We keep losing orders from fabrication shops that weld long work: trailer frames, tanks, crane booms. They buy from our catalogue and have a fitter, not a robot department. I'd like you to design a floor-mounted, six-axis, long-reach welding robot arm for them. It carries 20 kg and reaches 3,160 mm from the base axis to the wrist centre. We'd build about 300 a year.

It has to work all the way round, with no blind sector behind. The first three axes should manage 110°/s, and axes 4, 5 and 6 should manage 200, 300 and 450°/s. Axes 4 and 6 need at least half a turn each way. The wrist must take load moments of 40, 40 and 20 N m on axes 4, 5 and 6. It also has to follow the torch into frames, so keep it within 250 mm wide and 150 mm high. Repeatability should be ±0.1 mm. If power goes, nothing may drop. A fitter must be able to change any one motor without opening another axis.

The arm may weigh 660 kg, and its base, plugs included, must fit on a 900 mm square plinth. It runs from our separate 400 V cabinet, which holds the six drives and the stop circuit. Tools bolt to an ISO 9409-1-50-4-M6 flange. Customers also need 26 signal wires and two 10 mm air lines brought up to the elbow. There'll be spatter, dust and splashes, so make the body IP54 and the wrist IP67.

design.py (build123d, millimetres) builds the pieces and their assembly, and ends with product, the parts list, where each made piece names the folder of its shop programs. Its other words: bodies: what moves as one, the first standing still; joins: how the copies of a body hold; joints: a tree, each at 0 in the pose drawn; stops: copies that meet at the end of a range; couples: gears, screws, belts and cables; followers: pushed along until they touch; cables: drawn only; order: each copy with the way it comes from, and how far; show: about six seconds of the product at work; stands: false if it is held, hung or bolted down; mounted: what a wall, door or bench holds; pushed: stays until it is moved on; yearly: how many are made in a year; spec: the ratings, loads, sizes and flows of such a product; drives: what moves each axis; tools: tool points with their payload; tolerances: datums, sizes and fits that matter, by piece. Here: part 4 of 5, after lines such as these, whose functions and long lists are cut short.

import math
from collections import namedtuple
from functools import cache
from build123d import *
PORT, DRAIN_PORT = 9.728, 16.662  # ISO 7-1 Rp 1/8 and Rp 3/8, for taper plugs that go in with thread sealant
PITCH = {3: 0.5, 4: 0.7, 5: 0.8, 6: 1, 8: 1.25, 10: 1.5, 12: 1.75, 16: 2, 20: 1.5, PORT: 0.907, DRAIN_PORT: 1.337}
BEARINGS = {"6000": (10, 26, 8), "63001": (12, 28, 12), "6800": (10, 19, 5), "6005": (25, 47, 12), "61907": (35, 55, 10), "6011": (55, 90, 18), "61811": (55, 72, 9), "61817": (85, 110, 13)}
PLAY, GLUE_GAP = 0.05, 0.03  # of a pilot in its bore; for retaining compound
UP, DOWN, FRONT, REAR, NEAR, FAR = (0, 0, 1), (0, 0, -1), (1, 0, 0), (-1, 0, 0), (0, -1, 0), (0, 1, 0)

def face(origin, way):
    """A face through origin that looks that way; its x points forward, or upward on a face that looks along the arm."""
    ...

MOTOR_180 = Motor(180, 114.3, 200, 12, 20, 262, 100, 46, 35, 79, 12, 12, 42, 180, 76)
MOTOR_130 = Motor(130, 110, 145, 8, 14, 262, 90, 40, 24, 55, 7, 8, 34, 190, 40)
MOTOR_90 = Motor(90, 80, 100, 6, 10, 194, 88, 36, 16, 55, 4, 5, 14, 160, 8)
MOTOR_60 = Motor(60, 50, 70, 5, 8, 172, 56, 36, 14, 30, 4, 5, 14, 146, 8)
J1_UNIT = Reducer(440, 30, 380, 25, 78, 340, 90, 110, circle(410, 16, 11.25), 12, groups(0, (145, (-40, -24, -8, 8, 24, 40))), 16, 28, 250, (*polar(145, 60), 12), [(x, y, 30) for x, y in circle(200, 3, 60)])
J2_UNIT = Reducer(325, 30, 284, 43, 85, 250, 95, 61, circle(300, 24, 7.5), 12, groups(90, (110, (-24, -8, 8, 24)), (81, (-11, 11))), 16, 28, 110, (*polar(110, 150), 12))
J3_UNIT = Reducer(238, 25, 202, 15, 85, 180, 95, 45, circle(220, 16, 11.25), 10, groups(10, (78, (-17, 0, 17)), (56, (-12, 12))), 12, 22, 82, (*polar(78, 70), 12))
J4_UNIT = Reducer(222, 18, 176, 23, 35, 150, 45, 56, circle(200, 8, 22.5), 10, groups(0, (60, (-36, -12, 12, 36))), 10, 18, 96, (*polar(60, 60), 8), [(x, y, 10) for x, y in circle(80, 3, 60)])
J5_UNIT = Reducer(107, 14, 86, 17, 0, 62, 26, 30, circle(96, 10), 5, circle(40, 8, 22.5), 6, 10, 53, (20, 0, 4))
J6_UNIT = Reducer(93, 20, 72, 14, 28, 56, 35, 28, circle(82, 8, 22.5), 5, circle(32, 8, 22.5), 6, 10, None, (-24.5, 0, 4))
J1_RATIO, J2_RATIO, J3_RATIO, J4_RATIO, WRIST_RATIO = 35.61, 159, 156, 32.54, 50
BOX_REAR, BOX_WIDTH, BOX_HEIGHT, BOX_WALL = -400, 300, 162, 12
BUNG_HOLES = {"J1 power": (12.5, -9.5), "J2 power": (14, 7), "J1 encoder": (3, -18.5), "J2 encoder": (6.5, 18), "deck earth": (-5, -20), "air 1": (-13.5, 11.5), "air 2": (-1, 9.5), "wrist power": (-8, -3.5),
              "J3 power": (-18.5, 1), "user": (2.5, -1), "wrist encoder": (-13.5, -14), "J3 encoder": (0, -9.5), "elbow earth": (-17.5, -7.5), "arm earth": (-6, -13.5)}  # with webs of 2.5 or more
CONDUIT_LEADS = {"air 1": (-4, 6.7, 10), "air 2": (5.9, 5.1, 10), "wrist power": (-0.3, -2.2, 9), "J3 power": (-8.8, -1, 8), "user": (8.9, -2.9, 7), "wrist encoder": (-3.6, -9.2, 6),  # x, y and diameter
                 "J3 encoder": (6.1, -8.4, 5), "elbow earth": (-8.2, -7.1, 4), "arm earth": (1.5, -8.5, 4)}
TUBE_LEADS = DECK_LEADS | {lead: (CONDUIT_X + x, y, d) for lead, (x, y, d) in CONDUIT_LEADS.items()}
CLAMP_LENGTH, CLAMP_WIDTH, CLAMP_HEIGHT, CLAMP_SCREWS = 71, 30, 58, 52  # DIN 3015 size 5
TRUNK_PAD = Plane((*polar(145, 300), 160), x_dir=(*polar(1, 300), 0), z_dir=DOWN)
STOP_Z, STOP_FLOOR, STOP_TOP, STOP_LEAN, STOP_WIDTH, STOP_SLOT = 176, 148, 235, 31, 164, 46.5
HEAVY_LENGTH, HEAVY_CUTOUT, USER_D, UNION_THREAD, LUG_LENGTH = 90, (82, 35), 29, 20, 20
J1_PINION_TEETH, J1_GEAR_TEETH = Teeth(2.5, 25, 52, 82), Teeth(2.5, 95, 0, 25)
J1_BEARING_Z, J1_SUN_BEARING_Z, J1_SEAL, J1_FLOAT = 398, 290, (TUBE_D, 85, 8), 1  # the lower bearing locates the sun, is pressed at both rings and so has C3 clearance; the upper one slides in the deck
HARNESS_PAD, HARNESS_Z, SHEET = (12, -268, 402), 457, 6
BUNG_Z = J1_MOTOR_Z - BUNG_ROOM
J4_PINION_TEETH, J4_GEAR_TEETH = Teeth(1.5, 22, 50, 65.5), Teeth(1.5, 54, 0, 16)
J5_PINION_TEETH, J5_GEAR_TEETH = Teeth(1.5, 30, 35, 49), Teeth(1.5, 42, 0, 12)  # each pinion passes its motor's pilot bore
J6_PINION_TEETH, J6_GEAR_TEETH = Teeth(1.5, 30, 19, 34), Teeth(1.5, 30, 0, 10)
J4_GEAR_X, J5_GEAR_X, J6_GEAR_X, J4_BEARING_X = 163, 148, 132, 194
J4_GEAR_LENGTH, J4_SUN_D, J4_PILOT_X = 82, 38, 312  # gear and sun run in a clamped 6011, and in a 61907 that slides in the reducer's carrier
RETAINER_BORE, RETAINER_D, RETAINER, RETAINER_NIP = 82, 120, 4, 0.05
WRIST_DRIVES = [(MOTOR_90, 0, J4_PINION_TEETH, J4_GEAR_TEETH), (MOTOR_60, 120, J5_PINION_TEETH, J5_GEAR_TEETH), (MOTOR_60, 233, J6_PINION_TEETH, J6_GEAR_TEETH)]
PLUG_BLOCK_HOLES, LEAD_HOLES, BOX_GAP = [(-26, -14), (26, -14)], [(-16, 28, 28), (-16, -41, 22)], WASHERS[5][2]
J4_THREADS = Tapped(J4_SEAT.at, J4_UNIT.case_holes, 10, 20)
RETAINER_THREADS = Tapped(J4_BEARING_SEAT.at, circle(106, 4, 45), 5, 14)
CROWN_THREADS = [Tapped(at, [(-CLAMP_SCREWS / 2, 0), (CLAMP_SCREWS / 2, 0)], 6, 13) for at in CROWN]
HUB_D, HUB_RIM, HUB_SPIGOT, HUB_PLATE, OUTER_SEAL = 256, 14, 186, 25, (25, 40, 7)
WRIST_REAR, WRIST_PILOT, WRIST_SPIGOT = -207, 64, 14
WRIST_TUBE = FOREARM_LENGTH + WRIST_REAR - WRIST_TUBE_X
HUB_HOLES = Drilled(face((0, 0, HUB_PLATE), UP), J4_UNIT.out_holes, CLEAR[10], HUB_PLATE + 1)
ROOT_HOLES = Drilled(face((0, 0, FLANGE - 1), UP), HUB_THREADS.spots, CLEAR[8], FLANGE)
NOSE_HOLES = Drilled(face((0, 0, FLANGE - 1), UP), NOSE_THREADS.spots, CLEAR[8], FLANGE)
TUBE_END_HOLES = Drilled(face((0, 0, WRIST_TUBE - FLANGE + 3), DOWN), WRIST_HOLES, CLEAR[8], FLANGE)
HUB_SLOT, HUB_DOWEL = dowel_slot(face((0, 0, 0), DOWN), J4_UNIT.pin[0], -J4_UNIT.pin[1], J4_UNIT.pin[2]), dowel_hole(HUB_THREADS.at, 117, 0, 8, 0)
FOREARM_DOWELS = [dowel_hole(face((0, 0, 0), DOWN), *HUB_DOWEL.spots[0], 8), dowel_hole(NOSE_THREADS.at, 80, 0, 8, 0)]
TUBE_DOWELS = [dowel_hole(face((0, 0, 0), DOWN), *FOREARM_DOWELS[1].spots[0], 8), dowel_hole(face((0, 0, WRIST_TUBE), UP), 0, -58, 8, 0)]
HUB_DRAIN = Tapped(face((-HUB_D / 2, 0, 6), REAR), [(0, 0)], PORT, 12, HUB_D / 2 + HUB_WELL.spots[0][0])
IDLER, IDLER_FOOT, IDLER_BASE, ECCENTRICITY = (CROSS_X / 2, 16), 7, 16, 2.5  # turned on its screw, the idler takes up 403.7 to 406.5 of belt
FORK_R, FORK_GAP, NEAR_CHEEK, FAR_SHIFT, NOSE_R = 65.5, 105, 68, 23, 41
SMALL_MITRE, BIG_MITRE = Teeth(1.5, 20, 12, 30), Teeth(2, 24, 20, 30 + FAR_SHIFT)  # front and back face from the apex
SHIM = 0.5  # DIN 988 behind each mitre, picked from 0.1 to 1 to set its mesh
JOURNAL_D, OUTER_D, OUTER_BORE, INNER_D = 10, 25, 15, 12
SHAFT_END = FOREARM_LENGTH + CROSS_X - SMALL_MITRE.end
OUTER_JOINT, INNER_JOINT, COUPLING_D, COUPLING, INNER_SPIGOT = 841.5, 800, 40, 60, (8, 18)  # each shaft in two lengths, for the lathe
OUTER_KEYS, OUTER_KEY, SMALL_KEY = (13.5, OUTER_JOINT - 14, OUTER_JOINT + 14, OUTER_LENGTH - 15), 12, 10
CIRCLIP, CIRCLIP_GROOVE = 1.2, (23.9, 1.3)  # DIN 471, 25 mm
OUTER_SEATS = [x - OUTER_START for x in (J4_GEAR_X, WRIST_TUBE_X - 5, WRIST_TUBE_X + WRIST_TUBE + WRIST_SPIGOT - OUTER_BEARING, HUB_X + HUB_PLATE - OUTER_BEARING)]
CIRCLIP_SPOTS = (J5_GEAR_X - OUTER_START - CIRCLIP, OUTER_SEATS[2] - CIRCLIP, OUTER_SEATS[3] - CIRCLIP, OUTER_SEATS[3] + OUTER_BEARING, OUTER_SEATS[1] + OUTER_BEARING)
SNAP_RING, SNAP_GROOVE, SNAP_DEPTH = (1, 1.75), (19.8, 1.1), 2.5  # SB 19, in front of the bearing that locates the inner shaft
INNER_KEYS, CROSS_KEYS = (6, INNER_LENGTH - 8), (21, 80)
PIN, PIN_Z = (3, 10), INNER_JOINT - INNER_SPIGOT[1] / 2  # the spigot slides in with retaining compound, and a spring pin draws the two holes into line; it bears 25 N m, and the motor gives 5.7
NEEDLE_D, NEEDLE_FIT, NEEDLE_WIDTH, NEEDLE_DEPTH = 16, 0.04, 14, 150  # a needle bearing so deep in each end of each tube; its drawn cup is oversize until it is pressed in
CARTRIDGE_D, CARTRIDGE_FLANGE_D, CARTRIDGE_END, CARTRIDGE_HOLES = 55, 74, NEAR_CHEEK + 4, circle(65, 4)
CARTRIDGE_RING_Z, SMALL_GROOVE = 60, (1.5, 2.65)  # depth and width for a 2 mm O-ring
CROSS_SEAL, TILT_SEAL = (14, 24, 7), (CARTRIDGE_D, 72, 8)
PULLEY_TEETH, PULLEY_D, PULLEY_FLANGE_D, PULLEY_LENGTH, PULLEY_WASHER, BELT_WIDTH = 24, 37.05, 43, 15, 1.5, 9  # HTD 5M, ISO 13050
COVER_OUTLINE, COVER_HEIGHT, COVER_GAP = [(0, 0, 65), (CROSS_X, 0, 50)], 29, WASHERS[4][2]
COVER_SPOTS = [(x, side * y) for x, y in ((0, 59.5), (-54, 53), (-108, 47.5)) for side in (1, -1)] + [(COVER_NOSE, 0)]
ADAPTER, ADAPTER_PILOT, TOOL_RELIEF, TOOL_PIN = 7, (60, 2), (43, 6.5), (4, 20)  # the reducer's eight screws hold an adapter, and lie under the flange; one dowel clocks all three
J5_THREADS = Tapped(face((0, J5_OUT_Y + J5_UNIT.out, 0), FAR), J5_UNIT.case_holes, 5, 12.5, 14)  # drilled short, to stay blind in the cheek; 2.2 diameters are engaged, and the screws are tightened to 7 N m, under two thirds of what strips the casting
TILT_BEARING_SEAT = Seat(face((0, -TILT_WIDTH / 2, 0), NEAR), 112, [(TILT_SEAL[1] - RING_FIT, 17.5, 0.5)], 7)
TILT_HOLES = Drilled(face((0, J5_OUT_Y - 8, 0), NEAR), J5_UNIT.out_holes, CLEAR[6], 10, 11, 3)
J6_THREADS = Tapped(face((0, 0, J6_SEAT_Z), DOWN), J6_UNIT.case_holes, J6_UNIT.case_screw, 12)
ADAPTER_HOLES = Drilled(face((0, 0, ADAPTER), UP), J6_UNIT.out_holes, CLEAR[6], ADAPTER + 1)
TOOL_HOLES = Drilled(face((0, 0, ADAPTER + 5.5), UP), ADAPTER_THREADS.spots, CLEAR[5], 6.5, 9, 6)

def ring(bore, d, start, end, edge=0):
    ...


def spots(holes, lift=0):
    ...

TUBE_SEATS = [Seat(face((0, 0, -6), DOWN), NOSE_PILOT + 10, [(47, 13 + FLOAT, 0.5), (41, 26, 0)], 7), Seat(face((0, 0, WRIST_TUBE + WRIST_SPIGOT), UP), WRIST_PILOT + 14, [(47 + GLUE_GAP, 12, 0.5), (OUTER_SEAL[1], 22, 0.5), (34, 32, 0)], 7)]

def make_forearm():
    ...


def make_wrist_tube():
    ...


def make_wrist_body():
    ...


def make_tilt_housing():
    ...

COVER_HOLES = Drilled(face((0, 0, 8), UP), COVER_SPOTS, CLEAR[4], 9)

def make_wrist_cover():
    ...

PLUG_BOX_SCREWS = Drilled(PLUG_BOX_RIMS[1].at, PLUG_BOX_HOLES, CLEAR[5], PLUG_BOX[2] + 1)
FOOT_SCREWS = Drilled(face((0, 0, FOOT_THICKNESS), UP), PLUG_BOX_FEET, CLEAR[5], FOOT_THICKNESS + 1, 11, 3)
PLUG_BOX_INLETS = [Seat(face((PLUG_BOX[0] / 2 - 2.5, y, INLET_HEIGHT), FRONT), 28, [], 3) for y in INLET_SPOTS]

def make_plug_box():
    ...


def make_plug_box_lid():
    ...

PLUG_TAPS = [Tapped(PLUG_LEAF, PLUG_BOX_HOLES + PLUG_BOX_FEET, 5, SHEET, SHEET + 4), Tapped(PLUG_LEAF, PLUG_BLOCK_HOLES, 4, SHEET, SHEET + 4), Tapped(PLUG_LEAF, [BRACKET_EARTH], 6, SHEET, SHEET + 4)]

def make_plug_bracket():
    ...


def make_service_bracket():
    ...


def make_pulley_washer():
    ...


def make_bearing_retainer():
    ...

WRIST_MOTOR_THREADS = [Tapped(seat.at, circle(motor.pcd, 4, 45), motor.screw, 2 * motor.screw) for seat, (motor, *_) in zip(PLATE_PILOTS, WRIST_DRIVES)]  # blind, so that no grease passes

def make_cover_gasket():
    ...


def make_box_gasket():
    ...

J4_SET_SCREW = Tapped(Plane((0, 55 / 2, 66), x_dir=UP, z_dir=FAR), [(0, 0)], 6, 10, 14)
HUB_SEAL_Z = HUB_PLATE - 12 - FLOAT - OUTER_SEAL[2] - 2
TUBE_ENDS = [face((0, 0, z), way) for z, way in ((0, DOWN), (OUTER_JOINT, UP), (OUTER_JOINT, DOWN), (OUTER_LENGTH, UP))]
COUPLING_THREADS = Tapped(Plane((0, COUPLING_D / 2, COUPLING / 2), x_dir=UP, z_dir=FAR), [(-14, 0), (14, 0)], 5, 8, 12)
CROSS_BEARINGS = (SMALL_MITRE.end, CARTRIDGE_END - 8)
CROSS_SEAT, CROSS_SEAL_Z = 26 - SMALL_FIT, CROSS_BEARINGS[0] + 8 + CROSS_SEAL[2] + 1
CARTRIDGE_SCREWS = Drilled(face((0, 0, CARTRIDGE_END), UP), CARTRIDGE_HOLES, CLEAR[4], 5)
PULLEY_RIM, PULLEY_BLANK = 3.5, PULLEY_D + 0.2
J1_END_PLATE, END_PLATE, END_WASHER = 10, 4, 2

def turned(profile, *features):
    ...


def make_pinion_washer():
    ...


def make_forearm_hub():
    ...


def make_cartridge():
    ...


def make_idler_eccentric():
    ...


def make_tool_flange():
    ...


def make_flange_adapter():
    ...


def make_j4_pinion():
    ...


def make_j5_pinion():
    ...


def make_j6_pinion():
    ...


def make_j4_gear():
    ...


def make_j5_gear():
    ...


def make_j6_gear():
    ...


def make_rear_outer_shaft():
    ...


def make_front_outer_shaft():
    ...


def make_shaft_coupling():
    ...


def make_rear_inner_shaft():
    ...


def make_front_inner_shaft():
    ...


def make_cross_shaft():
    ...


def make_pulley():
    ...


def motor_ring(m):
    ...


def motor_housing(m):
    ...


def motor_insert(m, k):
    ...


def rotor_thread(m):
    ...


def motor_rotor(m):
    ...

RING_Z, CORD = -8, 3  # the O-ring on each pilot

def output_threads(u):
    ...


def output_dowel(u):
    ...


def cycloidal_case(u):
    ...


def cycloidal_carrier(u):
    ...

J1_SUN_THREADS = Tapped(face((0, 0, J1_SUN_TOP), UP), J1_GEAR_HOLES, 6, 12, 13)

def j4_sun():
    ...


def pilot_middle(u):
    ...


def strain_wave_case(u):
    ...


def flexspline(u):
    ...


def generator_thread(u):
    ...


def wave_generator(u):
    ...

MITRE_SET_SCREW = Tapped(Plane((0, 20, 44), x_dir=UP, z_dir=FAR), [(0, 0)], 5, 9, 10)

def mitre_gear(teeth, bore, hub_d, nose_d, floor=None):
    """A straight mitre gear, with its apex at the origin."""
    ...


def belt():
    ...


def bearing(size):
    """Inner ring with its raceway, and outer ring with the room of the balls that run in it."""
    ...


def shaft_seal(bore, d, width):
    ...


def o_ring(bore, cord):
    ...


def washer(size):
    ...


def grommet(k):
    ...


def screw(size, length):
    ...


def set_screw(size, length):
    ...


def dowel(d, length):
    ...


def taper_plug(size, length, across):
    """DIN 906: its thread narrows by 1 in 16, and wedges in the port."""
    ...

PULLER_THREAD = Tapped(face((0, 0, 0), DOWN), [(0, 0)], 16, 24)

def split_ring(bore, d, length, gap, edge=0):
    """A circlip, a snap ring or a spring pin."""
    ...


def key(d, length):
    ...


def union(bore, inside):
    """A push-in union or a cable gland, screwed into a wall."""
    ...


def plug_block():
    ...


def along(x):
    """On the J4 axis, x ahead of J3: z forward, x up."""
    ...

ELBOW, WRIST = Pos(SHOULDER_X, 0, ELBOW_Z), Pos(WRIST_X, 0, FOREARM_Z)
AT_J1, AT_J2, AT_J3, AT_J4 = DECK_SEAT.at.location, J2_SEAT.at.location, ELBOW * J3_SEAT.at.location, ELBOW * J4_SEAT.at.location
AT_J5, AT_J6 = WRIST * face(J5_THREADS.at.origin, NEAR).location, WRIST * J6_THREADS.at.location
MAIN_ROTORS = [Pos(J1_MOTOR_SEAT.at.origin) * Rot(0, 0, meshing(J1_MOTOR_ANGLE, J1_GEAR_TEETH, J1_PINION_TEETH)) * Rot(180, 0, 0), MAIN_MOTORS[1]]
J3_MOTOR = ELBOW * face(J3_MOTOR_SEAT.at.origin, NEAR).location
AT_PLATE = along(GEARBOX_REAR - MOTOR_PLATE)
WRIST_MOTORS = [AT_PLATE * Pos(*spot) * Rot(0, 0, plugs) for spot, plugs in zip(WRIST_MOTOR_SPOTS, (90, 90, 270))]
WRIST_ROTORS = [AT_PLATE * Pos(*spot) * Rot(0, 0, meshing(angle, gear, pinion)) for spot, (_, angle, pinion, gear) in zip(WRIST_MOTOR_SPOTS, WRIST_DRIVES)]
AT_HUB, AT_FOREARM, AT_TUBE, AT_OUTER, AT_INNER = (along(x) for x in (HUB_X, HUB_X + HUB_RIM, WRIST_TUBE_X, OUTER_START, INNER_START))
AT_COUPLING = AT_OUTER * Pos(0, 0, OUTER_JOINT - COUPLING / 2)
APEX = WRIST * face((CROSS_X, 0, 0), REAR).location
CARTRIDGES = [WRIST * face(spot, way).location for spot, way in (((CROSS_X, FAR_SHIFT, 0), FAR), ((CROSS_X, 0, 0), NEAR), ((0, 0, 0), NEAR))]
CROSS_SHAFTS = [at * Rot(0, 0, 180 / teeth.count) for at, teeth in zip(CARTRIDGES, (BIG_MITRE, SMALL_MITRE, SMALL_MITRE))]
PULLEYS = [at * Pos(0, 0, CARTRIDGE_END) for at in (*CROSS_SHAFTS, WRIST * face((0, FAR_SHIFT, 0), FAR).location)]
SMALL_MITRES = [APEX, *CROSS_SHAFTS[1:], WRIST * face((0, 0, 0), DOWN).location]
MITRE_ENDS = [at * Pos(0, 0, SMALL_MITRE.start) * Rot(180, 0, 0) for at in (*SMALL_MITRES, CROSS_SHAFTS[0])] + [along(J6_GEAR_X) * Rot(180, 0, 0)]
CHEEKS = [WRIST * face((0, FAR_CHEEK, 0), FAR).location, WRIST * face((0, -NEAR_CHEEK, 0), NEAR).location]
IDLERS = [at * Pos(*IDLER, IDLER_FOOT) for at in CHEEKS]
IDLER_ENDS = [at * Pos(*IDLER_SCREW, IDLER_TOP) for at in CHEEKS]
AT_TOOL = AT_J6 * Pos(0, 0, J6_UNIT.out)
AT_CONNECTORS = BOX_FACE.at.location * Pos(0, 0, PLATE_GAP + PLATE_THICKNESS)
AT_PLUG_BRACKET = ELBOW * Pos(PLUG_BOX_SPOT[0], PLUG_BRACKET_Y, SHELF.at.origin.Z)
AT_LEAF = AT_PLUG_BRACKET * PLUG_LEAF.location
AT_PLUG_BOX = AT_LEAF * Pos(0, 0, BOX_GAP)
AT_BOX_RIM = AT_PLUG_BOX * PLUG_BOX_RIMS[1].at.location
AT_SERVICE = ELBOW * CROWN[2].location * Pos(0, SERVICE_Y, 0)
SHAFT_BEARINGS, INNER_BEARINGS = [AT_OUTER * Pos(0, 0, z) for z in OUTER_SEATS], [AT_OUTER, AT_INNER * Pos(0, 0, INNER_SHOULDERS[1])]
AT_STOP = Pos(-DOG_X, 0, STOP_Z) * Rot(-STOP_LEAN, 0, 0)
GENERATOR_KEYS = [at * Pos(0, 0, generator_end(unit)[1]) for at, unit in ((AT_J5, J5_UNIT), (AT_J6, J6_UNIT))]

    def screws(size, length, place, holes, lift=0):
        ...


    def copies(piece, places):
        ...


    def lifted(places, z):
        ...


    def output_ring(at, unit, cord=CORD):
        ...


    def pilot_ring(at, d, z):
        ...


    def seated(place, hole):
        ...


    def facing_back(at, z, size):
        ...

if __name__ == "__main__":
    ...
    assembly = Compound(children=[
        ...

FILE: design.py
        WRIST_MOTORS[0] * motor_insert(MOTOR_90, 1),  # J4 motor brake-1
        WRIST_MOTORS[0] * motor_insert(MOTOR_90, 2),  # J4 motor encoder-1
        WRIST_ROTORS[0] * motor_rotor(MOTOR_90),  # J4 motor rotor-1
        WRIST_MOTORS[0] * Pos(0, 0, -0.6) * o_ring(motor_ring(MOTOR_90), 2),  # J4 motor O-ring-1
        *screws(6, 20, AT_PLATE, WRIST_MOTOR_THREADS[0], MOTOR_90.flange),  # J4 motor screw
        *copies(motor_housing(MOTOR_60), WRIST_MOTORS[1:]),  # Wrist motor housing
        *copies(motor_insert(MOTOR_60, 0), WRIST_MOTORS[1:]),  # Wrist motor stator
        *copies(motor_insert(MOTOR_60, 1), WRIST_MOTORS[1:]),  # Wrist motor brake
        *copies(motor_insert(MOTOR_60, 2), WRIST_MOTORS[1:]),  # Wrist motor encoder
        *copies(motor_rotor(MOTOR_60), WRIST_ROTORS[1:]),  # Wrist motor rotor
        *copies(o_ring(motor_ring(MOTOR_60), 2), lifted(WRIST_MOTORS[1:], -0.6)),  # Wrist motor O-ring
        *[s for holes in WRIST_MOTOR_THREADS[1:] for s in screws(5, 16, AT_PLATE, holes, MOTOR_60.flange)],  # Wrist motor screw
        WRIST_ROTORS[0] * make_j4_pinion(),  # J4 pinion-1
        WRIST_ROTORS[1] * make_j5_pinion(),  # J5 pinion-1
        WRIST_ROTORS[2] * make_j6_pinion(),  # J6 pinion-1
        *copies(make_pinion_washer(), [at * Pos(0, 0, drive[2].end) for at, drive in zip(WRIST_ROTORS, WRIST_DRIVES)]),  # Pinion washer
        WRIST_ROTORS[0] * Pos(0, 0, J4_PINION_TEETH.end + END_PLATE) * screw(5, 25),  # J4 end screw-1
        WRIST_ROTORS[1] * Pos(0, 0, J5_PINION_TEETH.end + END_PLATE) * screw(5, 35),  # J5 end screw-1
        WRIST_ROTORS[2] * Pos(0, 0, J6_PINION_TEETH.end + END_PLATE) * screw(5, 20),  # J6 end screw-1
        AT_PLUG_BRACKET * make_plug_bracket(),  # Plug bracket-1
        AT_LEAF * Pos(*LEAD_HOLES[0][:2]) * grommet(0),  # Four-lead grommet-1
        AT_LEAF * Pos(*LEAD_HOLES[1][:2]) * grommet(1),  # Two-lead grommet-1
        AT_LEAF * Pos(0, PLUG_BLOCK_HOLES[0][1]) * plug_block(),  # Plug block-1
        *screws(4, 10, AT_PLUG_BRACKET, PLUG_TAPS[1], 4),  # Plug block screw
        *copies(make_box_gasket(), [AT_LEAF, AT_BOX_RIM]),  # Box gasket
        AT_PLUG_BOX * make_plug_box(),  # Plug box-1
        *screws(5, 16, AT_PLUG_BOX, FOOT_SCREWS),  # Box foot screw
        AT_BOX_RIM * Pos(0, 0, BOX_GAP) * make_plug_box_lid(),  # Plug box lid-1
        *screws(5, 60, AT_PLUG_BOX, PLUG_BOX_SCREWS, BOX_GAP + SHEET),  # Plug box screw
        AT_PLUG_BOX * PLUG_BOX_INLETS[0].at.location * union(CONDUIT_LEADS["wrist power"][2], 8),  # Cable gland-1
        AT_PLUG_BOX * PLUG_BOX_INLETS[1].at.location * union(CONDUIT_LEADS["wrist encoder"][2], 8),  # Signal gland-1
        AT_SERVICE * make_service_bracket(),  # Service bracket-1
        *screws(6, 16, ELBOW, CROWN_THREADS[2], SHEET),  # Service bracket screw

        AT_J4 * cycloidal_case(J4_UNIT),  # J4 reducer case-1
        AT_J4 * cycloidal_carrier(J4_UNIT),  # J4 reducer carrier-1
        AT_J4 * j4_sun(),  # J4 reducer sun-1
        AT_J4 * Pos(0, 0, RING_Z) * o_ring(J4_UNIT.pilot - 5, CORD),  # J4 O-ring-1
        output_ring(AT_J4, J4_UNIT),  # J4 output O-ring-1
        *screws(10, 35, ELBOW, J4_THREADS, J4_UNIT.flange),  # J4 case screw
        along(J4_GEAR_X) * make_j4_gear(),  # J4 gear-1
        along(J4_GEAR_X) * J4_SET_SCREW.at.location * Pos(0, 0, -0.5) * set_screw(6, 8),  # J4 set screw-1
        along(J4_BEARING_X) * bearing("6011")[0],  # J4 bearing inner ring-1
        along(J4_BEARING_X) * bearing("6011")[1],  # J4 bearing outer ring-1
        along(J4_BEARING_X + 18) * make_bearing_retainer(),  # Bearing retainer-1
        *screws(5, 16, ELBOW, RETAINER_THREADS, RETAINER + RETAINER_NIP),  # Retainer screw
        along(J4_PILOT_X) * bearing("61907")[0],  # Sun bearing inner ring-1
        along(J4_PILOT_X) * bearing("61907")[1],  # Sun bearing outer ring-1
        *[seated(at, hole) for at, hole in ((AT_J4, output_dowel(J4_UNIT)), (AT_HUB, HUB_DOWEL), (AT_FOREARM, FOREARM_DOWELS[1]), (AT_TUBE, TUBE_DOWELS[1]))],  # Flange dowel
        AT_HUB * make_forearm_hub(),  # Forearm hub-1
        *screws(10, 40, AT_HUB, HUB_HOLES),  # Hub screw
        facing_back(AT_HUB, HUB_SEAL_Z + OUTER_SEAL[2], OUTER_SEAL),  # Hub seal-1
        AT_HUB * spots(HUB_DRAIN, -1)[0] * taper_plug(PORT, 8, 5),  # Hub plug-1
        AT_FOREARM * make_forearm(),  # Forearm-1
        *screws(8, 30, AT_FOREARM, ROOT_HOLES),  # Forearm screw
        AT_TUBE * make_wrist_tube(),  # Wrist tube-1
        *screws(8, 30, AT_TUBE, NOSE_HOLES),  # Wrist tube screw
        *screws(8, 30, AT_TUBE, TUBE_END_HOLES),  # Wrist screw
        AT_TUBE * TUBE_SEATS[1].at.location * Pos(0, 0, -TUBE_SEATS[1].steps[1][1]) * shaft_seal(*OUTER_SEAL),  # Wrist seal-1
        *copies(bearing("6005")[0], SHAFT_BEARINGS),  # Shaft bearing inner ring
        *copies(bearing("6005")[1], SHAFT_BEARINGS),  # Shaft bearing outer ring
        AT_OUTER * make_rear_outer_shaft(),  # Rear outer shaft-1
        AT_OUTER * make_front_outer_shaft(),  # Front outer shaft-1
        AT_COUPLING * make_shaft_coupling(),  # Shaft coupling-1
        *copies(set_screw(5, 6), [AT_COUPLING * at for at in spots(COUPLING_THREADS, -1.5)]),  # Coupling set screw
        *copies(key(OUTER_D, OUTER_KEY), [AT_OUTER * Pos(0, 0, z) for z in OUTER_KEYS]),  # Outer shaft key
        *copies(split_ring(CIRCLIP_GROOVE[0], OUTER_D + 5, CIRCLIP, 3), [AT_OUTER * Pos(0, 0, z) for z in CIRCLIP_SPOTS]),  # Circlip
        along(J5_GEAR_X) * make_j5_gear(),  # J5 gear-1
        AT_INNER * make_rear_inner_shaft(),  # Rear inner shaft-1
        AT_INNER * make_front_inner_shaft(),  # Front inner shaft-1
        AT_INNER * face((-PIN[1] / 2, 0, PIN_Z), FRONT).location * split_ring(1.8, PIN[0] + GLUE_GAP, PIN[1], 0.4, 0.3),  # Shaft pin-1
        *copies(turned(ring(INNER_D + 0.03, NEEDLE_D + NEEDLE_FIT, 0, NEEDLE_WIDTH, 0.4)), [AT_OUTER * at.location * Pos(0, 0, -NEEDLE_DEPTH) for at in TUBE_ENDS]),  # Needle bearing
        *copies(bearing("6800")[0], INNER_BEARINGS),  # Inner bearing inner ring
        *copies(bearing("6800")[1], INNER_BEARINGS),  # Inner bearing outer ring
        along(SHAFT_END - SNAP_DEPTH) * split_ring(SNAP_GROOVE[0] - 2 * SNAP_RING[1], SNAP_GROOVE[0], SNAP_RING[0], 4),  # Snap ring-1
        along(SHAFT_END - SNAP_DEPTH) * turned(ring(JOURNAL_D, 13, 0, SNAP_DEPTH)),  # Bearing spacer-1
        along(J6_GEAR_X) * make_j6_gear(),  # J6 gear-1
        *copies(key(JOURNAL_D, SMALL_KEY), [AT_INNER * Pos(0, 0, z) for z in INNER_KEYS] + [at * Pos(0, 0, z) for at in CROSS_SHAFTS for z in CROSS_KEYS] + GENERATOR_KEYS),  # Small key

        AT_TUBE * Pos(0, 0, WRIST_TUBE + 1) * o_ring(WRIST_PILOT, 2),  # Wrist O-ring-1
        WRIST * make_wrist_body(),  # Wrist body-1
        APEX * mitre_gear(BIG_MITRE, OUTER_D, 40, 34),  # Outer shaft mitre-1
        APEX * turned(ring(OUTER_D, 35, BIG_MITRE.end - SHIM, BIG_MITRE.end)),  # Large shim-1
        APEX * MITRE_SET_SCREW.at.location * Pos(0, 0, -1.5) * set_screw(5, 6),  # Mitre set screw-1
        CROSS_SHAFTS[0] * Pos(0, 0, -FAR_SHIFT) * mitre_gear(BIG_MITRE, JOURNAL_D, 28, 14, SMALL_MITRE.start + FAR_SHIFT),  # J5 cross mitre-1
        *copies(mitre_gear(SMALL_MITRE, JOURNAL_D, 20, 14), SMALL_MITRES),  # Small mitre
        *copies(turned(ring(JOURNAL_D, 16, SMALL_MITRE.end - SHIM, SMALL_MITRE.end)), [*SMALL_MITRES, CROSS_SHAFTS[0]]),  # Small shim
        *copies(turned(ring(4.3, 12, 0, END_WASHER)), MITRE_ENDS + IDLER_ENDS),  # End washer
        *copies(screw(4, 12), lifted(MITRE_ENDS, END_WASHER) + lifted(PULLEYS, PULLEY_LENGTH + PULLEY_WASHER)),  # Shaft end screw
        *copies(make_cartridge(), CARTRIDGES),  # Cartridge
        *[pilot_ring(at, CARTRIDGE_D, CARTRIDGE_RING_Z) for at in CARTRIDGES],  # Cartridge O-ring
        *[facing_back(at, CROSS_SEAL_Z, CROSS_SEAL) for at in CARTRIDGES],  # Cartridge seal
        *[s for at in CARTRIDGES for s in screws(4, 12, at, CARTRIDGE_SCREWS)],  # Cartridge screw
        *copies(make_cross_shaft(), CROSS_SHAFTS),  # Cross shaft
        *copies(bearing("6000")[0], [at * Pos(0, 0, z) for at in CARTRIDGES for z in CROSS_BEARINGS]),  # Cross bearing inner ring
        *copies(bearing("6000")[1], [at * Pos(0, 0, z) for at in CARTRIDGES for z in CROSS_BEARINGS]),  # Cross bearing outer ring
        *copies(make_pulley(), PULLEYS),  # Pulley
        *copies(make_pulley_washer(), lifted(PULLEYS, PULLEY_LENGTH)),  # Pulley washer
        *copies(make_idler_eccentric(), lifted(IDLERS, -IDLER_FOOT)),  # Idler eccentric
        *copies(bearing("63001")[0], IDLERS),  # Idler inner ring
        *copies(bearing("63001")[1], IDLERS),  # Idler outer ring
        *copies(screw(4, 30), lifted(IDLER_ENDS, END_WASHER)),  # Idler screw
        *copies(belt(), lifted(CHEEKS, CARTRIDGE_END - NEAR_CHEEK + PULLEY_RIM + 1)),  # Belt
        *copies(make_cover_gasket(), CHEEKS),  # Cover gasket
        *copies(washer(4), [at * Pos(*spot) for at in CHEEKS for spot in COVER_SPOTS]),  # Cover spacer washer
        *copies(make_wrist_cover(), lifted(CHEEKS, COVER_GAP)),  # Wrist cover
        *[s for at in lifted(CHEEKS, COVER_GAP) for s in screws(4, 16, at, COVER_HOLES)],  # Cover screw
        AT_J5 * strain_wave_case(J5_UNIT),  # J5 reducer case-1
        AT_J5 * flexspline(J5_UNIT),  # J5 flexspline-1
        AT_J5 * wave_generator(J5_UNIT),  # J5 wave generator-1
        pilot_ring(AT_J5, J5_UNIT.pilot, pilot_middle(J5_UNIT)),  # J5 O-ring-1
        output_ring(AT_J5, J5_UNIT, 2),  # J5 output O-ring-1
        seated(AT_J5, output_dowel(J5_UNIT)),  # J5 dowel-1
        *screws(5, 25, WRIST, J5_THREADS, J5_UNIT.flange),  # J5 case screw
        WRIST * make_tilt_housing(),  # Tilt housing-1
        *screws(6, 16, WRIST, TILT_HOLES),  # J5 output screw
        WRIST * TILT_BEARING_SEAT.at.location * Pos(0, 0, -TILT_BEARING_SEAT.steps[0][1]) * bearing("61811")[0],  # Tilt bearing inner ring-1
        WRIST * TILT_BEARING_SEAT.at.location * Pos(0, 0, -TILT_BEARING_SEAT.steps[0][1]) * bearing("61811")[1],  # Tilt bearing outer ring-1
        facing_back(WRIST * TILT_BEARING_SEAT.at.location, -0.5, TILT_SEAL),  # Tilt seal-1
        AT_J6 * strain_wave_case(J6_UNIT),  # J6 reducer case-1
        AT_J6 * flexspline(J6_UNIT),  # J6 flexspline-1
        AT_J6 * wave_generator(J6_UNIT),  # J6 wave generator-1
        pilot_ring(AT_J6, J6_UNIT.pilot, pilot_middle(J6_UNIT)),  # J6 O-ring-1
        *screws(5, 30, WRIST, J6_THREADS, J6_UNIT.flange),  # J6 case screw
        AT_J6 * spots(output_dowel(J6_UNIT), -5)[0] * dowel(*TOOL_PIN),  # J6 dowel-1
        AT_TOOL * make_flange_adapter(),  # Flange adapter-1
        *screws(6, 16, AT_TOOL, ADAPTER_HOLES),  # Adapter screw
        AT_TOOL * make_tool_flange(),  # Tool flange-1
        *screws(5, 16, AT_TOOL, TOOL_HOLES),  # Flange screw
    ])


# ---------------------------------------------------------------- The product
BLUE, BLACK = "#1672d8 paint", "black paint"
SMALL_PLUG = "taper plug DIN 906 R 1/8, coated with thread sealant"


def made(name, material, finish):
    return {name: {"folder": name.lower().replace(" ", "_"), "material": material, "finish": finish}}


def threads(holes):
    return [{"male": False, "d": holes.size, "pitch": PITCH[holes.size], "from": list(at.position), "to": list((at * Pos(0, 0, -holes.depth)).position)} for at in spots(holes)]


def male(size, length):
    return [{"male": True, "d": size, "pitch": PITCH[size], "from": [0, 0, 0], "to": [0, 0, -length]}]


def bought(name, what, finish, material, grams, **more):
    return {name: {"bought": what, "finish": finish, "material": material, "grams": grams, **more}}


def servo(name, m, what, grams):
    return (bought(f"{name} housing", what, BLACK, "aluminium", 0.24 * grams) | bought(f"{name} stator", what, "copper", "steel", 0.42 * grams) | bought(f"{name} brake", what, "blackened steel", "steel", 0.13 * grams)
            | bought(f"{name} encoder", what, "green plastic", "plastic", 0.01 * grams) | bought(f"{name} rotor", what, "steel", "steel", 0.2 * grams, threads=threads(rotor_thread(m)))
            | {f"{name} O-ring": {"bought": f"ORING {motor_ring(m)}x2"}})


def cycloidal(axis, u, what, kg, pinion, **more):
    return (bought(f"{axis} reducer case", what, "blackened steel", "steel", 330 * kg) | bought(f"{axis} reducer carrier", what, "steel", "steel", 630 * kg, threads=threads(output_threads(u)))
            | bought(f"{axis} reducer {pinion}", what, "steel", "steel", 40 * kg, **more)
            | {f"{axis} O-ring": {"bought": f"ORING {u.pilot - 5}x{CORD}"}, f"{axis} output O-ring": {"bought": f"ORING {u.out_ring}x{CORD}"}})


def strain_wave(axis, u, what, grams):
    return (bought(f"{axis} reducer case", what, "blackened steel", "steel", 0.55 * grams) | bought(f"{axis} flexspline", what, "steel", "steel", 0.3 * grams, threads=threads(output_threads(u)))
            | bought(f"{axis} wave generator", what, "steel", "steel", 0.15 * grams, threads=threads(generator_thread(u))) | {f"{axis} O-ring": {"bought": f"ORING {u.pilot - 3}x2"}})


def rings(name, size, grams, clearance=""):
    what = {"bought": f"ball bearing {size}-2RS{clearance}, {' x '.join(map(str, BEARINGS[size]))}", "finish": "steel", "material": "steel"}
    return {f"{name} inner ring": what | {"grams": 0.35 * grams}, f"{name} outer ring": what | {"grams": 0.65 * grams}}


def lip_seal(name, size, grams):
    return bought(name, f"shaft seal {' x '.join(map(str, size))} NBR", "black rubber", "rubber NBR", grams)


SCREWS = {  # ISO 4762, class 12.9, zinc flake: size, length and how many; all go in with thread locker, which also seals the threads that go right through
    "Floor cover": (5, 10, 6), "Connector plate": (6, 16, 8), "Heavy connector": (4, 10, 8), "User socket": (3, 8, 8), "Earth": (6, 16, 1), "Lid": (5, 20, 4), "Board": (3, 16, 4), "J1 carrier": (16, 55, 18), "J1 case": (12, 50, 16),
    "J1 gear": (6, 25, 6), "Dog": (16, 80, 1), "Main motor": (12, 35, 8), "Main end": (12, 35, 2), "Bracket": (8, 16, 4), "Deck clamp": (6, 55, 4), "Clamp": (6, 60, 10), "Buffer": (8, 35, 4), "J2 case": (12, 50, 24),
    "J2 carrier": (16, 50, 18), "J3 carrier": (12, 45, 15), "J3 case": (10, 45, 16), "J3 motor": (8, 30, 4), "J3 end": (8, 25, 1), "Motor plate": (6, 25, 6), "J4 motor": (6, 20, 4), "Wrist motor": (5, 16, 8), "J4 end": (5, 25, 1),
    "J5 end": (5, 35, 1), "J6 end": (5, 20, 1), "Plug block": (4, 10, 2), "Plug box": (5, 60, 4), "Service bracket": (6, 16, 2), "J4 case": (10, 35, 8), "Hub": (10, 40, 12), "Forearm": (8, 30, 12), "Wrist tube": (8, 30, 8),
    "Wrist": (8, 30, 4), "Shaft end": (4, 12, 10), "Cartridge": (4, 12, 12), "Cover": (4, 16, 14), "J5 case": (5, 25, 10), "J5 output": (6, 16, 8), "J6 case": (5, 30, 8), "Flange": (5, 16, 6), "Idler": (4, 30, 2), "Bonding": (6, 12, 6),
    "Retainer": (5, 16, 4), "Adapter": (6, 16, 8), "Gland": (6, 25, 2), "Box foot": (5, 16, 2)}

pieces = {f"{name} screw": {"bought": f"ISO4762 M{size}x{length}", "finish": "zinc steel"} for name, (size, length, _) in SCREWS.items()}
for names, material, finish in (
        (["Base"], "cast iron", BLUE), (["Turntable", "Lower arm"], "ductile iron", BLUE),
        (["Elbow housing", "Forearm", "Wrist tube", "Wrist body", "Tilt housing", "Wrist cover"], "aluminium A356", BLUE), (["Plug box"], "aluminium A356", BLACK),
        (["Battery lid", "Motor plate", "Forearm hub"], "aluminium 6061-T6", BLUE), (["Cartridge", "Pulley"], "aluminium 6061-T6", "aluminium"), (["Connector plate"], "aluminium 5052-H32", "aluminium"),
        (["Floor cover"], "steel DC01", BLUE), (["Plug bracket", "Service bracket"], "mild steel S235", BLUE), (["Harness plate"], "mild steel S235", BLACK), (["Pulley washer"], "steel DC01", "zinc steel"),
        (["Plate gasket", "Lid gasket", "Cover gasket"], "rubber NBR", "black rubber"), (["Battery board"], "FR4", "green plastic"), (["Cable tube"], "structural steel S355", "blackened steel"), (["Stop dog"], "steel C45", "zinc steel"),
        (["Stop lever"], "structural steel S355", "zinc steel"),
        (["J1 gear", "J1 pinion", "J4 gear", "J4 pinion", "J5 gear", "J5 pinion", "J6 gear", "J6 pinion"], "case-hardening steel 16MnCr5", "steel"),
        (["Rear outer shaft", "Front outer shaft", "Rear inner shaft", "Front inner shaft"], "hardened shaft steel", "steel"), (["Cross shaft"], "alloy steel 42CrMo4", "steel"), (["Tube liner"], "acetal (POM)", "white plastic"),
        (["Tool flange", "Shaft coupling", "Idler eccentric"], "steel C45", "blackened steel"), (["Box gasket"], "rubber NBR", "black rubber"),
        (["Flange adapter"], "steel C45", "blackened steel"), (["Bearing retainer"], "mild steel S235", "blackened steel"),
        (["Harness gland"], "aluminium 6061-T6", "aluminium"), (["Plug box lid"], "aluminium 5052-H32", BLACK), (["J1 pinion washer", "Pinion washer"], "steel C45", "blackened steel")):
    for name in names:
        pieces |= made(name, material, finish)
pieces |= (
    servo("Main motor", MOTOR_180, "AC servomotor 400 V 4.4 kW, 28 N m, to 4500 rpm, 180 flange, with 24 V brake of 44 N m, absolute encoder and thermal protector", 24000)
    | servo("J3 motor", MOTOR_130, "AC servomotor 400 V 3 kW, 11.5 N m, to 4500 rpm, 130 flange, with 24 V brake of 16 N m, absolute encoder and thermal protector", 12000)
    | servo("J4 motor", MOTOR_90, "AC servomotor 400 V 1 kW, 4 N m, to 4500 rpm, 90 flange, with 24 V brake of 4 N m, absolute encoder and thermal protector", 4200)
    | servo("Wrist motor", MOTOR_60, "AC servomotor 400 V 0.6 kW, 1.9 N m, to 6000 rpm, 60 flange, with 24 V brake of 1.9 N m, absolute encoder and thermal protector", 2100)
    | cycloidal("J1", J1_UNIT, "hollow cycloidal reducer, size 320C, 3136 N m", 79.5, "sun", threads=threads(J1_SUN_THREADS))
    | cycloidal("J2", J2_UNIT, "cycloidal reducer, size 500N, ratio 159, 4900 N m", 57, "input gear")
    | cycloidal("J3", J3_UNIT, "cycloidal reducer, size 160N, ratio 156, 1600 N m", 22, "input gear")
    | cycloidal("J4", J4_UNIT, "hollow cycloidal reducer, size 50C, 490 N m", 14.6, "sun")
    | strain_wave("J5", J5_UNIT, "strain wave reducer with input shaft and crossed roller bearing, size 25, ratio 50", 1500)
    | strain_wave("J6", J6_UNIT, "strain wave reducer with input shaft and crossed roller bearing, size 20, ratio 50", 1000)
    | rings("J1 bearing", "61817", 270, "/C3") | rings("J4 bearing", "6011", 390) | rings("Tilt bearing", "61811", 83) | rings("Idler", "63001", 30)
    | rings("Shaft bearing", "6005", 80) | rings("Inner bearing", "6800", 5.5) | rings("Cross bearing", "6000", 19) | rings("Sun bearing", "61907", 75)
    | bought("Needle bearing", "sealed drawn-cup needle bearing HK1214-2RS, 12 x 16 x 14", "steel", "steel", 8)
    | bought("Small shim", "shim DIN 988 10 x 16 x 0.5", "steel", "steel", 0.5) | bought("Large shim", "shim DIN 988 25 x 35 x 0.5", "steel", "steel", 1.8)
    | bought("Outer shaft mitre", "hardened mitre gear, module 2, 24 teeth, bore 25 with 8 mm keyway", "steel", "steel", 190, threads=threads(MITRE_SET_SCREW))
    | bought("J5 cross mitre", "hardened mitre gear, module 2, 24 teeth, bore 10 with keyway", "steel", "steel", 180)
    | bought("Small mitre", "hardened mitre gear, module 1.5, 20 teeth, bore 10 with keyway", "steel", "steel", 42)
    | bought("Belt", "toothed belt HTD 405-5M-9", "black rubber", "rubber", 14)
    | lip_seal("J1 seal", J1_SEAL, 22) | lip_seal("Hub seal", OUTER_SEAL, 8) | lip_seal("Wrist seal", OUTER_SEAL, 8) | lip_seal("Cartridge seal", CROSS_SEAL, 3.5) | lip_seal("Tilt seal", TILT_SEAL, 20)
    | bought("Outer shaft key", "parallel key DIN 6885, low form, 8 x 5 x 12", "steel", "steel", 3.2) | bought("Small key", "parallel key DIN 6885 3 x 3 x 10", "steel", "steel", 0.7)
    | bought("Circlip", "circlip DIN 471 25 x 1.2", "blackened steel", "spring steel", 2, flexible=True)
    | bought("Snap ring", "snap ring for bores SB 19, 1.75 x 1", "blackened steel", "spring steel", 0.7, flexible=True) | bought("Bearing spacer", "ground spacer ring 10 x 13 x 2.5", "steel", "steel", 1)
    | bought("End washer", "hardened heavy washer 4.3 x 12 x 2", "blackened steel", "steel", 1.5) | bought("Shaft pin", "slotted spring pin ISO 8752 3 x 10", "blackened steel", "spring steel", 0.35)
    | bought("Stop pin", "hardened dowel pin ISO 8735 25 x 160, with an M16 thread to pull it by", "steel", "steel", 570, threads=threads(PULLER_THREAD))
    | bought("Pin collar", "slit clamp collar 25 x 45 x 15 with its M6 screw", "blackened steel", "steel", 125)
    | bought("Port plug", SMALL_PLUG, "zinc steel", "steel", 3.5, threads=male(PORT, 8)) | bought("Hub plug", SMALL_PLUG, "zinc steel", "steel", 3.5, threads=male(PORT, 8))
    | bought("Drain plug", "taper plug DIN 906 R 3/8, coated with thread sealant", "zinc steel", "steel", 14, threads=male(DRAIN_PORT, 10))
    | bought("Buffer", "polyurethane buffer 44 x 36, 95 Shore A, with a moulded-in washer", "#d8b83c plastic", "polyurethane", 66)
    | bought("Conduit clamp", "ribbed pipe clamp DIN 3015 size 5, 30 mm", "black plastic", "PP", 65) | bought("Harness clamp", "ribbed pipe clamp DIN 3015 size 5, 42 mm", "black plastic", "PP", 50)
    | bought("Cover spacer washer", "spacer 4.3 x 6 x 1.6", "steel", "stainless steel", 0.2) | bought("Spacer washer", "spacer 5.3 x 10 x 1.6", "steel", "stainless steel", 0.7)
    | bought("Grease plug", "screw plug M10 with sealing ring", "zinc steel", "steel", 12, threads=male(10, 10)) | bought("Grease valve", "grease relief valve M10", "zinc steel", "steel", 150, threads=male(10, 12))
    | bought("Heavy connector", "heavy-duty connector size 16B, modular inserts to 500 V 40 A, with hood", "black plastic", "aluminium", 480) | bought("User socket", "26-pin flange socket, shell 28", "aluminium", "aluminium", 55)
    | bought("Air union", "push-in bulkhead union for 10 mm tube, M20 x 1.5", "chrome", "brass", 45, threads=male(UNION_THREAD, 14))
    | bought("Cable gland", "cable gland M20 x 1.5 for 7 to 13 mm", "black plastic", "PA6", 12, threads=male(UNION_THREAD, 8))
    | bought("Signal gland", "cable gland M20 x 1.5 for 5 to 9 mm", "black plastic", "PA6", 12, threads=male(UNION_THREAD, 8))
    | bought("Four-lead grommet", "slit grommet for a 28 mm hole, four leads", "black rubber", "rubber NBR", 7) | bought("Two-lead grommet", "slit grommet for a 22 mm hole, two leads", "black rubber", "rubber NBR", 4)
    | bought("Harness bung", "slit multi-hole sealing insert for a cable gland, 58 x 22, with a hole for each lead", "black rubber", "rubber NBR", 55)
    | bought("Motor plate O-ring", "O-ring 165 x 2 NBR", "black rubber", "rubber NBR", 2)
    | bought("Plug block", "keyed plug block, 40 poles, 500 V 10 A", "grey plastic", "PA6", 40) | bought("Board spacer", "spacer 3.2 x 6 x 8", "white plastic", "PA6", 0.2)
    | bought("Earth lock washer", "serrated lock washer DIN 6798 M6", "zinc steel", "steel", 0.4) | bought("Earth lug", "crimped ring lug M6 for 4 to 6 mm2", "zinc steel", "copper", 2)

    | {"Earth nut": {"bought": "ISO4032 M6"}, "Motor plate dowel": {"bought": "ISO2338 6x20"}, "J4 set screw": {"bought": "ISO4026 M6x8"}, "Mitre set screw": {"bought": "ISO4026 M5x6"},
       "Coupling set screw": {"bought": "ISO4026 M5x6"}, "Plate spacer washer": {"bought": "ISO7089 M6"},
       "Output dowel": {"bought": "ISO2338 12x30"}, "Flange dowel": {"bought": "ISO2338 8x20"}, "J5 dowel": {"bought": "ISO2338 4x10"}, "J6 dowel": {"bought": "ISO2338 4x20"},
       "Wrist O-ring": {"bought": f"ORING {WRIST_PILOT}x2"}, "Cartridge O-ring": {"bought": f"ORING {CARTRIDGE_D - 3}x2"}, "J5 output O-ring": {"bought": f"ORING {J5_UNIT.out_ring}x2"}})


def each(name, *numbers):
    return [f"{name}-{n}" for n in numbers or (1,)]


def bolts(name, first=1, last=None):
    return each(f"{name} screw", *range(first, (last or SCREWS[name][2]) + 1))


def ones(*names):
    return [f"{name}-1" for name in names]


def motor(name, n=1):
    return [f"{name} {part}-{n}" for part in ("housing", "stator", "brake", "encoder")]


def both(name, n=1):
    return [f"{name} inner ring-{n}", f"{name} outer ring-{n}"]


def cross(n):
    """What turns with cross shaft n."""
    return each("Cross shaft", n) + each("Cross bearing inner ring", 2 * n - 1, 2 * n) + each("Small key", 2 * n + 1, 2 * n + 2) + each("Pulley", n) + each("Pulley washer", n) + each("Shaft end screw", 6 + n)


def earth_point(n):
    return [f"Earth lock washer-{n + 1}", f"Earth lug-{n + 1}", f"Bonding screw-{n}"]


def mitre_end(n):
    return [f"End washer-{n}", f"Shaft end screw-{n}", f"Small shim-{n}"]


bodies = {
    "base": ones("Base"),
    "stop lever": ones("Stop lever"),
    "turntable": ones("Turntable", "Harness bung", "Harness gland", "J1 reducer case", "J1 O-ring", "J1 seal", "Stop dog", "Harness plate", "Grease plug", "J2 reducer case", "J2 O-ring") + each("J1 bearing outer ring", 2) + motor("Main motor") + motor("Main motor", 2)
    + each("Main motor O-ring", 1, 2) + each("Conduit clamp", 1, 2) + each("Buffer", 1, 2) + bolts("J1 case") + bolts("Dog") + bolts("Main motor") + bolts("Bracket", 1, 2) + bolts("Deck clamp") + bolts("Buffer", 1, 2) + bolts("J2 case")
    + each("Port plug", 1, 2) + bolts("Gland") + earth_point(1),
    "J1 sun": ones("J1 reducer sun", "J1 gear") + each("J1 bearing inner ring", 1, 2) + bolts("J1 gear"),
    "J1 rotor": ones("Main motor rotor", "J1 pinion", "J1 pinion washer", "Main end screw"),
    "J2 rotor": ["Main motor rotor-2", "J2 reducer input gear-1", "Main end screw-2"],
    "lower arm": ones("Lower arm", "J2 reducer carrier", "J3 reducer carrier", "J2 output O-ring", "J3 output O-ring") + each("Conduit clamp", 3, 4) + each("Grease plug", 2, 3) + bolts("J2 carrier") + bolts("J3 carrier") + bolts("Clamp", 1, 4)
    + each("Output dowel", 2, 3) + earth_point(4),
    "elbow": ones("Elbow housing", "J3 reducer case", "J3 O-ring", "J3 motor O-ring", "Grease valve", "Motor plate", "J4 motor O-ring", "Plug bracket", "Plug block", "Plug box", "Cable gland", "Service bracket", "J4 reducer case", "J4 O-ring", "J4 bearing outer ring")
    + motor("J3 motor") + motor("J4 motor") + motor("Wrist motor") + motor("Wrist motor", 2) + each("Wrist motor O-ring", 1, 2) + each("Motor plate dowel", 1, 2) + each("Conduit clamp", 5, 6) + each("Buffer", 3, 4) + each("User socket", 2) + each("Air union", 3, 4)
    + [s for name in ("J3 case", "J3 motor", "Motor plate", "J4 motor", "Wrist motor", "Plug block", "Plug box", "Box foot", "Service bracket", "J4 case", "Retainer") for s in bolts(name)] + bolts("Bracket", 3) + bolts("Clamp", 5, 8) + bolts("Buffer", 3) + bolts("User socket", 5)
    + ones("Motor plate O-ring", "Four-lead grommet", "Two-lead grommet", "Plug box lid", "Signal gland", "Bearing retainer") + each("Box gasket", 1, 2) + each("Spacer washer", *range(5, 15)) + each("Port plug", 3, 4, 5) + earth_point(2) + earth_point(5) + earth_point(6),
    "J3 rotor": ones("J3 motor rotor", "J3 reducer input gear", "J3 end screw"),
    "J4 sun": ones("J4 reducer sun", "J4 gear", "J4 set screw", "J4 bearing inner ring", "Sun bearing inner ring", "Shaft bearing outer ring"),
    "J4 rotor": ones("J4 motor rotor", "J4 pinion", "Pinion washer", "J4 end screw"),
    "J5 rotor": ["Wrist motor rotor-1", "J5 pinion-1", "Pinion washer-2", "J5 end screw-1"],
    "J6 rotor": ["Wrist motor rotor-2", "J6 pinion-1", "Pinion washer-3", "J6 end screw-1"],
    "forearm": ones("Forearm", "Forearm hub", "J4 reducer carrier", "Hub seal", "Wrist tube", "Wrist body", "J5 reducer case", "Tilt bearing inner ring") + each("Shaft bearing outer ring", 2, 3, 4) + each("Cartridge", 1, 2, 3)
    + each("Cross bearing outer ring", *range(1, 7)) + each("Belt", 1, 2) + each("Cover gasket", 1, 2) + each("Wrist cover", 1, 2) + [s for name in ("Hub", "Forearm", "Wrist tube", "Wrist", "Cartridge", "Cover", "J5 case", "Idler") for s in bolts(name)]
    + ones("J4 output O-ring", "Wrist O-ring", "J5 O-ring") + each("Cartridge O-ring", 1, 2, 3) + each("Idler eccentric", 1, 2) + each("Idler inner ring", 1, 2) + each("End washer", 7, 8) + each("Cover spacer washer", *range(1, 15))
    + ones("Sun bearing outer ring", "Hub plug", "Wrist seal") + each("Flange dowel", 1, 2, 3, 4) + each("Cartridge seal", 1, 2, 3) + each("Port plug", 6, 7),
    "outer shaft": ones("Rear outer shaft", "Front outer shaft", "Shaft coupling", "J5 gear", "Outer shaft mitre", "Mitre set screw", "Large shim", "Snap ring") + each("Shaft bearing inner ring", 1, 2, 3, 4) + each("Outer shaft key", 1, 2, 3, 4)
    + each("Coupling set screw", 1, 2) + each("Circlip", 1, 2, 3, 4, 5) + each("Inner bearing outer ring", 1, 2) + each("Needle bearing", 1, 2, 3, 4),
    "inner shaft": ones("Rear inner shaft", "Front inner shaft", "J6 gear", "Small mitre", "Shaft pin", "Bearing spacer") + each("Inner bearing inner ring", 1, 2) + each("Small key", 1, 2) + mitre_end(1) + ["End washer-6", "Shaft end screw-6"],
    "J5 cross shaft": cross(1) + ones("J5 cross mitre") + mitre_end(5),
    "J5 input": ["J5 wave generator-1", "Pulley-4", "Pulley washer-4", "Shaft end screw-10", "Small key-9"],
    "tilt housing": ones("Tilt housing", "J5 flexspline", "Tilt bearing outer ring", "J6 reducer case", "J5 output O-ring", "J6 O-ring", "Tilt seal", "J5 dowel") + bolts("J5 output") + bolts("J6 case") + each("Port plug", 8, 9),
    "J6 cross shaft": cross(2) + each("Small mitre", 2) + mitre_end(2),
    "J6 axis shaft": cross(3) + each("Small mitre", 3) + mitre_end(3),
    "J6 input": ["J6 wave generator-1", "Small mitre-4", "Small key-10"] + mitre_end(4),
    "J5 idler": each("Idler outer ring", 1),
    "J6 idler": each("Idler outer ring", 2),
    "flange": ones("Tool flange", "Flange adapter", "J6 dowel", "J6 flexspline") + bolts("Adapter") + bolts("Flange"),
}


def hinge(name, on, moves, at, axis, travel=None):
    return {"name": name, "type": "hinge", "on": on, "moves": moves, "at": list(at.position), "axis": list(axis), **({"range": travel} if travel else {})}


joints = [
    hinge("J1", "base", "turntable", AT_J1, UP, [-180, 180]), hinge("J2", "turntable", "lower arm", AT_J2, NEAR, [-165, 70]), hinge("J3", "lower arm", "elbow", AT_J3, NEAR, [-80, 165]),
    hinge("J4", "elbow", "forearm", AT_J4, FRONT, [-210, 210]), hinge("J5", "forearm", "tilt housing", AT_J5, NEAR, [-45, 225]), hinge("J6", "tilt housing", "flange", AT_J6, DOWN, [-210, 210]),  # J5 stands 90 down: 135 to each side of straight
    hinge("stop lever", "base", "stop lever", AT_STOP, FRONT, [0, 2 * STOP_LEAN]),
    *[hinge(name, on, name, at, axis) for name, on, at, axis in (
        ("J1 sun", "turntable", Pos(0, 0, J1_BEARING_Z), UP), ("J1 rotor", "turntable", MAIN_ROTORS[0], UP), ("J2 rotor", "turntable", MAIN_ROTORS[1], NEAR), ("J3 rotor", "elbow", J3_MOTOR, NEAR),
        ("J4 sun", "elbow", along(J4_BEARING_X), FRONT), ("J4 rotor", "elbow", WRIST_ROTORS[0], FRONT), ("J5 rotor", "elbow", WRIST_ROTORS[1], FRONT), ("J6 rotor", "elbow", WRIST_ROTORS[2], FRONT),
        ("outer shaft", "forearm", SHAFT_BEARINGS[2], FRONT), ("inner shaft", "forearm", along(SHAFT_END), FRONT), ("J5 cross shaft", "forearm", PULLEYS[0], NEAR), ("J6 cross shaft", "forearm", PULLEYS[1], NEAR),
        ("J5 input", "forearm", AT_J5, NEAR), ("J6 input", "tilt housing", AT_J6, DOWN), ("J5 idler", "forearm", IDLERS[0], NEAR), ("J6 idler", "forearm", IDLERS[1], NEAR),
        ("J6 axis shaft", "tilt housing", PULLEYS[2], NEAR))]]  # this shaft's bearings are in the forearm, but its mitre rolls with J5 too, so its turn is counted from the tilt housing


def couple(follows, drive, ratio, follower, driver, **more):
    return {"follows": follows, "drive": drive, **({"ratio": ratio} if ratio else {}), "between": [follower, driver], **more}


# The J5 motor also turns with J4, and the J6 motor with J4 and J5, and the controller makes up for it; a couple follows one joint
couples = [
    couple("J1 sun", "J1", -J1_RATIO, "J1 reducer sun-1", "J1 reducer carrier-1", unit=True), couple("J1 rotor", "J1 sun", -J1_GEAR_TEETH.count / J1_PINION_TEETH.count, "J1 pinion-1", "J1 gear-1"),
    couple("J2 rotor", "J2", J2_RATIO, "J2 reducer input gear-1", "J2 reducer carrier-1", unit=True), couple("J3 rotor", "J3", -J3_RATIO, "J3 reducer input gear-1", "J3 reducer carrier-1", unit=True),
    couple("J4 sun", "J4", J4_RATIO, "J4 reducer sun-1", "J4 reducer carrier-1", unit=True), couple("J4 rotor", "J4 sun", -J4_GEAR_TEETH.count / J4_PINION_TEETH.count, "J4 pinion-1", "J4 gear-1"),
    couple("J5 input", "J5", -WRIST_RATIO, "J5 wave generator-1", "J5 flexspline-1", unit=True), couple("J5 cross shaft", "J5 input", None, "Pulley-1", "Pulley-4", belt="Belt-1"),
    couple("outer shaft", "J5 cross shaft", -1, "Outer shaft mitre-1", "J5 cross mitre-1"), couple("J5 rotor", "outer shaft", -J5_GEAR_TEETH.count / J5_PINION_TEETH.count, "J5 pinion-1", "J5 gear-1"),
    couple("J6 input", "J6", -WRIST_RATIO, "J6 wave generator-1", "J6 flexspline-1", unit=True), couple("J6 axis shaft", "J6 input", -1, "Small mitre-3", "Small mitre-4"),
    couple("J6 cross shaft", "J6 axis shaft", None, "Pulley-2", "Pulley-3", belt="Belt-2"), couple("inner shaft", "J6 cross shaft", 1, "Small mitre-1", "Small mitre-2"),
    couple("J6 rotor", "inner shaft", -J6_GEAR_TEETH.count / J6_PINION_TEETH.count, "J6 pinion-1", "J6 gear-1"),
    couple("J5 idler", "J5 input", None, "Idler outer ring-1", "Pulley-4", belt="Belt-1", crossed=True), couple("J6 idler", "J6 axis shaft", None, "Idler outer ring-2", "Pulley-3", belt="Belt-2", crossed=True)]

# Rated: the motor's torque x ratio x efficiency (0.75 on J1 and J4, 0.83 on J2, 0.8 on J3); on J5 and J6 the reducer's rating, which is less.
# The main motors give their rated torque up to 1500 rpm, and their top speed is for short strokes. Stretched out with 20 kg, the arm asks 3200 N m of J2.
# J6 turns with J4 as well as with J5
drives = [{"joint": joint, "by": [f"{name} stator-{n}", f"{name} rotor-{n}"], "rated": rated, "peak": peak, "speed": speed, "brake": True, **more} for joint, name, n, rated, peak, speed, more in (
    ("J1", "Main motor", 1, 2840, 7100, 130, {}), ("J2", "Main motor", 2, 3700, 9800, 125, {}), ("J3", "J3 motor", 1, 1430, 3900, 124, {}),
    ("J4", "J4 motor", 1, 240, 720, 224, {}), ("J5", "Wrist motor", 1, 51, 127, 350, {"with": "J4"}), ("J6", "Wrist motor", 2, 33, 73, 540, {"with": "J5"}))]

OUTER_HALVES = ones("Rear outer shaft", "Front outer shaft")
joins = [[a, b, "press"] for a, b in (
    ("Cable tube-1", "Base-1"), ("Tube liner-1", "Cable tube-1"), ("Harness bung-1", "Turntable-1"), *[(f"{leads}-lead grommet-1", "Plug bracket-1") for leads in ("Four", "Two")],
    ("J1 seal-1", "Turntable-1"), ("Hub seal-1", "Forearm hub-1"), ("Wrist seal-1", "Wrist tube-1"), ("Tilt seal-1", "Tilt housing-1"), *[(f"Cartridge seal-{n}", f"Cartridge-{n}") for n in (1, 2, 3)],
    *[(f"Motor plate dowel-{n}", "Elbow housing-1") for n in (1, 2)], *[(f"Output dowel-{n}", f"J{n} reducer carrier-1") for n in (1, 2, 3)], ("J5 dowel-1", "Tilt housing-1"), ("J6 dowel-1", "Flange adapter-1"),
    *zip(each("Flange dowel", 1, 2, 3, 4), ones("J4 reducer carrier", "Forearm hub", "Forearm", "Wrist tube")),
    ("Shaft pin-1", "Rear inner shaft-1"), ("Inner bearing inner ring-1", "Rear inner shaft-1"), ("J1 bearing inner ring-2", "J1 gear-1"), ("Sun bearing inner ring-1", "J4 reducer sun-1"),
    *[(f"Needle bearing-{n}", OUTER_HALVES[n > 2]) for n in (1, 2, 3, 4)],
    *[(f"Idler inner ring-{n}", f"Idler eccentric-{n}") for n in (1, 2)],
    *[pair for name, n, shaft, housing in (
        ("J1 bearing", 1, "J1 reducer sun-1", "J1 reducer carrier-1"), ("J4 bearing", 1, "J4 gear-1", "Elbow housing-1"),
        ("Tilt bearing", 1, "Cartridge-3", "Tilt housing-1"),  # the cartridge, h6, is only pushed into this bearing and its cheek
        ("Inner bearing", 2, "Front inner shaft-1", "Front outer shaft-1"),
        *[("Cross bearing", n, f"Cross shaft-{(n + 1) // 2}", f"Cartridge-{(n + 1) // 2}") for n in range(1, 7)]) for pair in zip(both(name, n), (shaft, housing))])]
joins += [["Shaft bearing outer ring-3", "Wrist tube-1", "glue"], ["Front inner shaft-1", "Rear inner shaft-1", "glue"], ["Snap ring-1", "Front outer shaft-1", "snap"], *[[f"Pin collar-{n}", "Stop pin-1", "clamp"] for n in (1, 2)]]
joins += [[f"{name}-{k + 1}", OUTER_HALVES[z > OUTER_JOINT], how] for name, places, how in (("Shaft bearing inner ring", OUTER_SEATS, "glue"), ("Circlip", CIRCLIP_SPOTS, "snap")) for k, z in enumerate(places)]


def run(body, radius, *points):
    """Corners of a cable's way on one body, each with the radius of its bend."""
    return [(body, Vector(point), radius) for point in points]


def turns(way):
    for (_, before, _), (body, corner, radius), (_, after, _) in zip(way, way[1:], way[2:]):
        ins, outs = (corner - before).normalized(), (after - corner).normalized()
        yield body, corner, radius, ins, outs, math.tan(math.radians(ins.get_angle(outs)) / 2)


def beside(way, x, y, last=36):
    """The corners of a lead that lies at x, y in a bundle which starts upright."""
    offset, lead = Vector(x, y), []
    for body, corner, radius, ins, outs, half in turns(way):
        inward = offset.dot((outs - ins * outs.dot(ins)).normalized())
        lead.append((body, corner + offset - ins * inward * half, radius - inward))
        offset = offset.rotate(Axis((0, 0, 0), ins.cross(outs)), ins.get_angle(outs))
    return lead + [(way[-1][0], way[-1][1] + offset, last)]


def cable(d, way, finish="black rubber"):
    """A bend on no body hangs free across a joint; a corner without a radius is a grip."""
    bends = list(turns(way))
    through = [(way[0][0], way[0][1], bends[0][3])]
    for body, corner, radius, ins, outs, half in bends:
        through += [(body, corner - ins * radius * half, ins), (body, corner + outs * radius * half, outs)] if body and half > 0.01 else [(body, corner, ins)] * (not radius)
    through.append((way[-1][0], way[-1][1], bends[-1][4]))
    return {"d": d, "finish": finish, "through": [[body, list(point), list(heading)] for body, point, heading in through]}


def through_clamp(at, *places):
    """Points on the line of a clamp's bore."""
    return [(at * Pos(0, y, CLAMP_HEIGHT / 2)).position for y in places]


# From the deck down the cable tube, once round inside the base and through the harness clamp: 1.05 m lie free, so J1 twists them by 170 degrees a metre, and the loop gives them length.
LOOP = run("base", 75, (0, 0, BUNG_Z), (0, 0, 70), (-165, 100, 75), (-10, 205, 115), (185, 100, 125), *through_clamp(TRUNK_PAD.location, -110, 110), (-190, -10, 95), (-250, -10, 95))


def from_connector(spot, lead):
    """From the back of the connector plate, round the loop and up to the bung."""
    (x, y, d), z, side = TUBE_LEADS[lead], BOX_HEIGHT / 2 + spot[0], spot[1]
    start = AT_CONNECTORS.position.X + (22 if side > 0 else 15)
    return run("base", 3 * d + 2, (start, side, z), (BOX_REAR + 44, side, z)) + beside(LOOP, x, y, 3 * d + 2)[::-1] + run("turntable", 0, (*BUNG_HOLES[lead], BUNG_Z - 6))
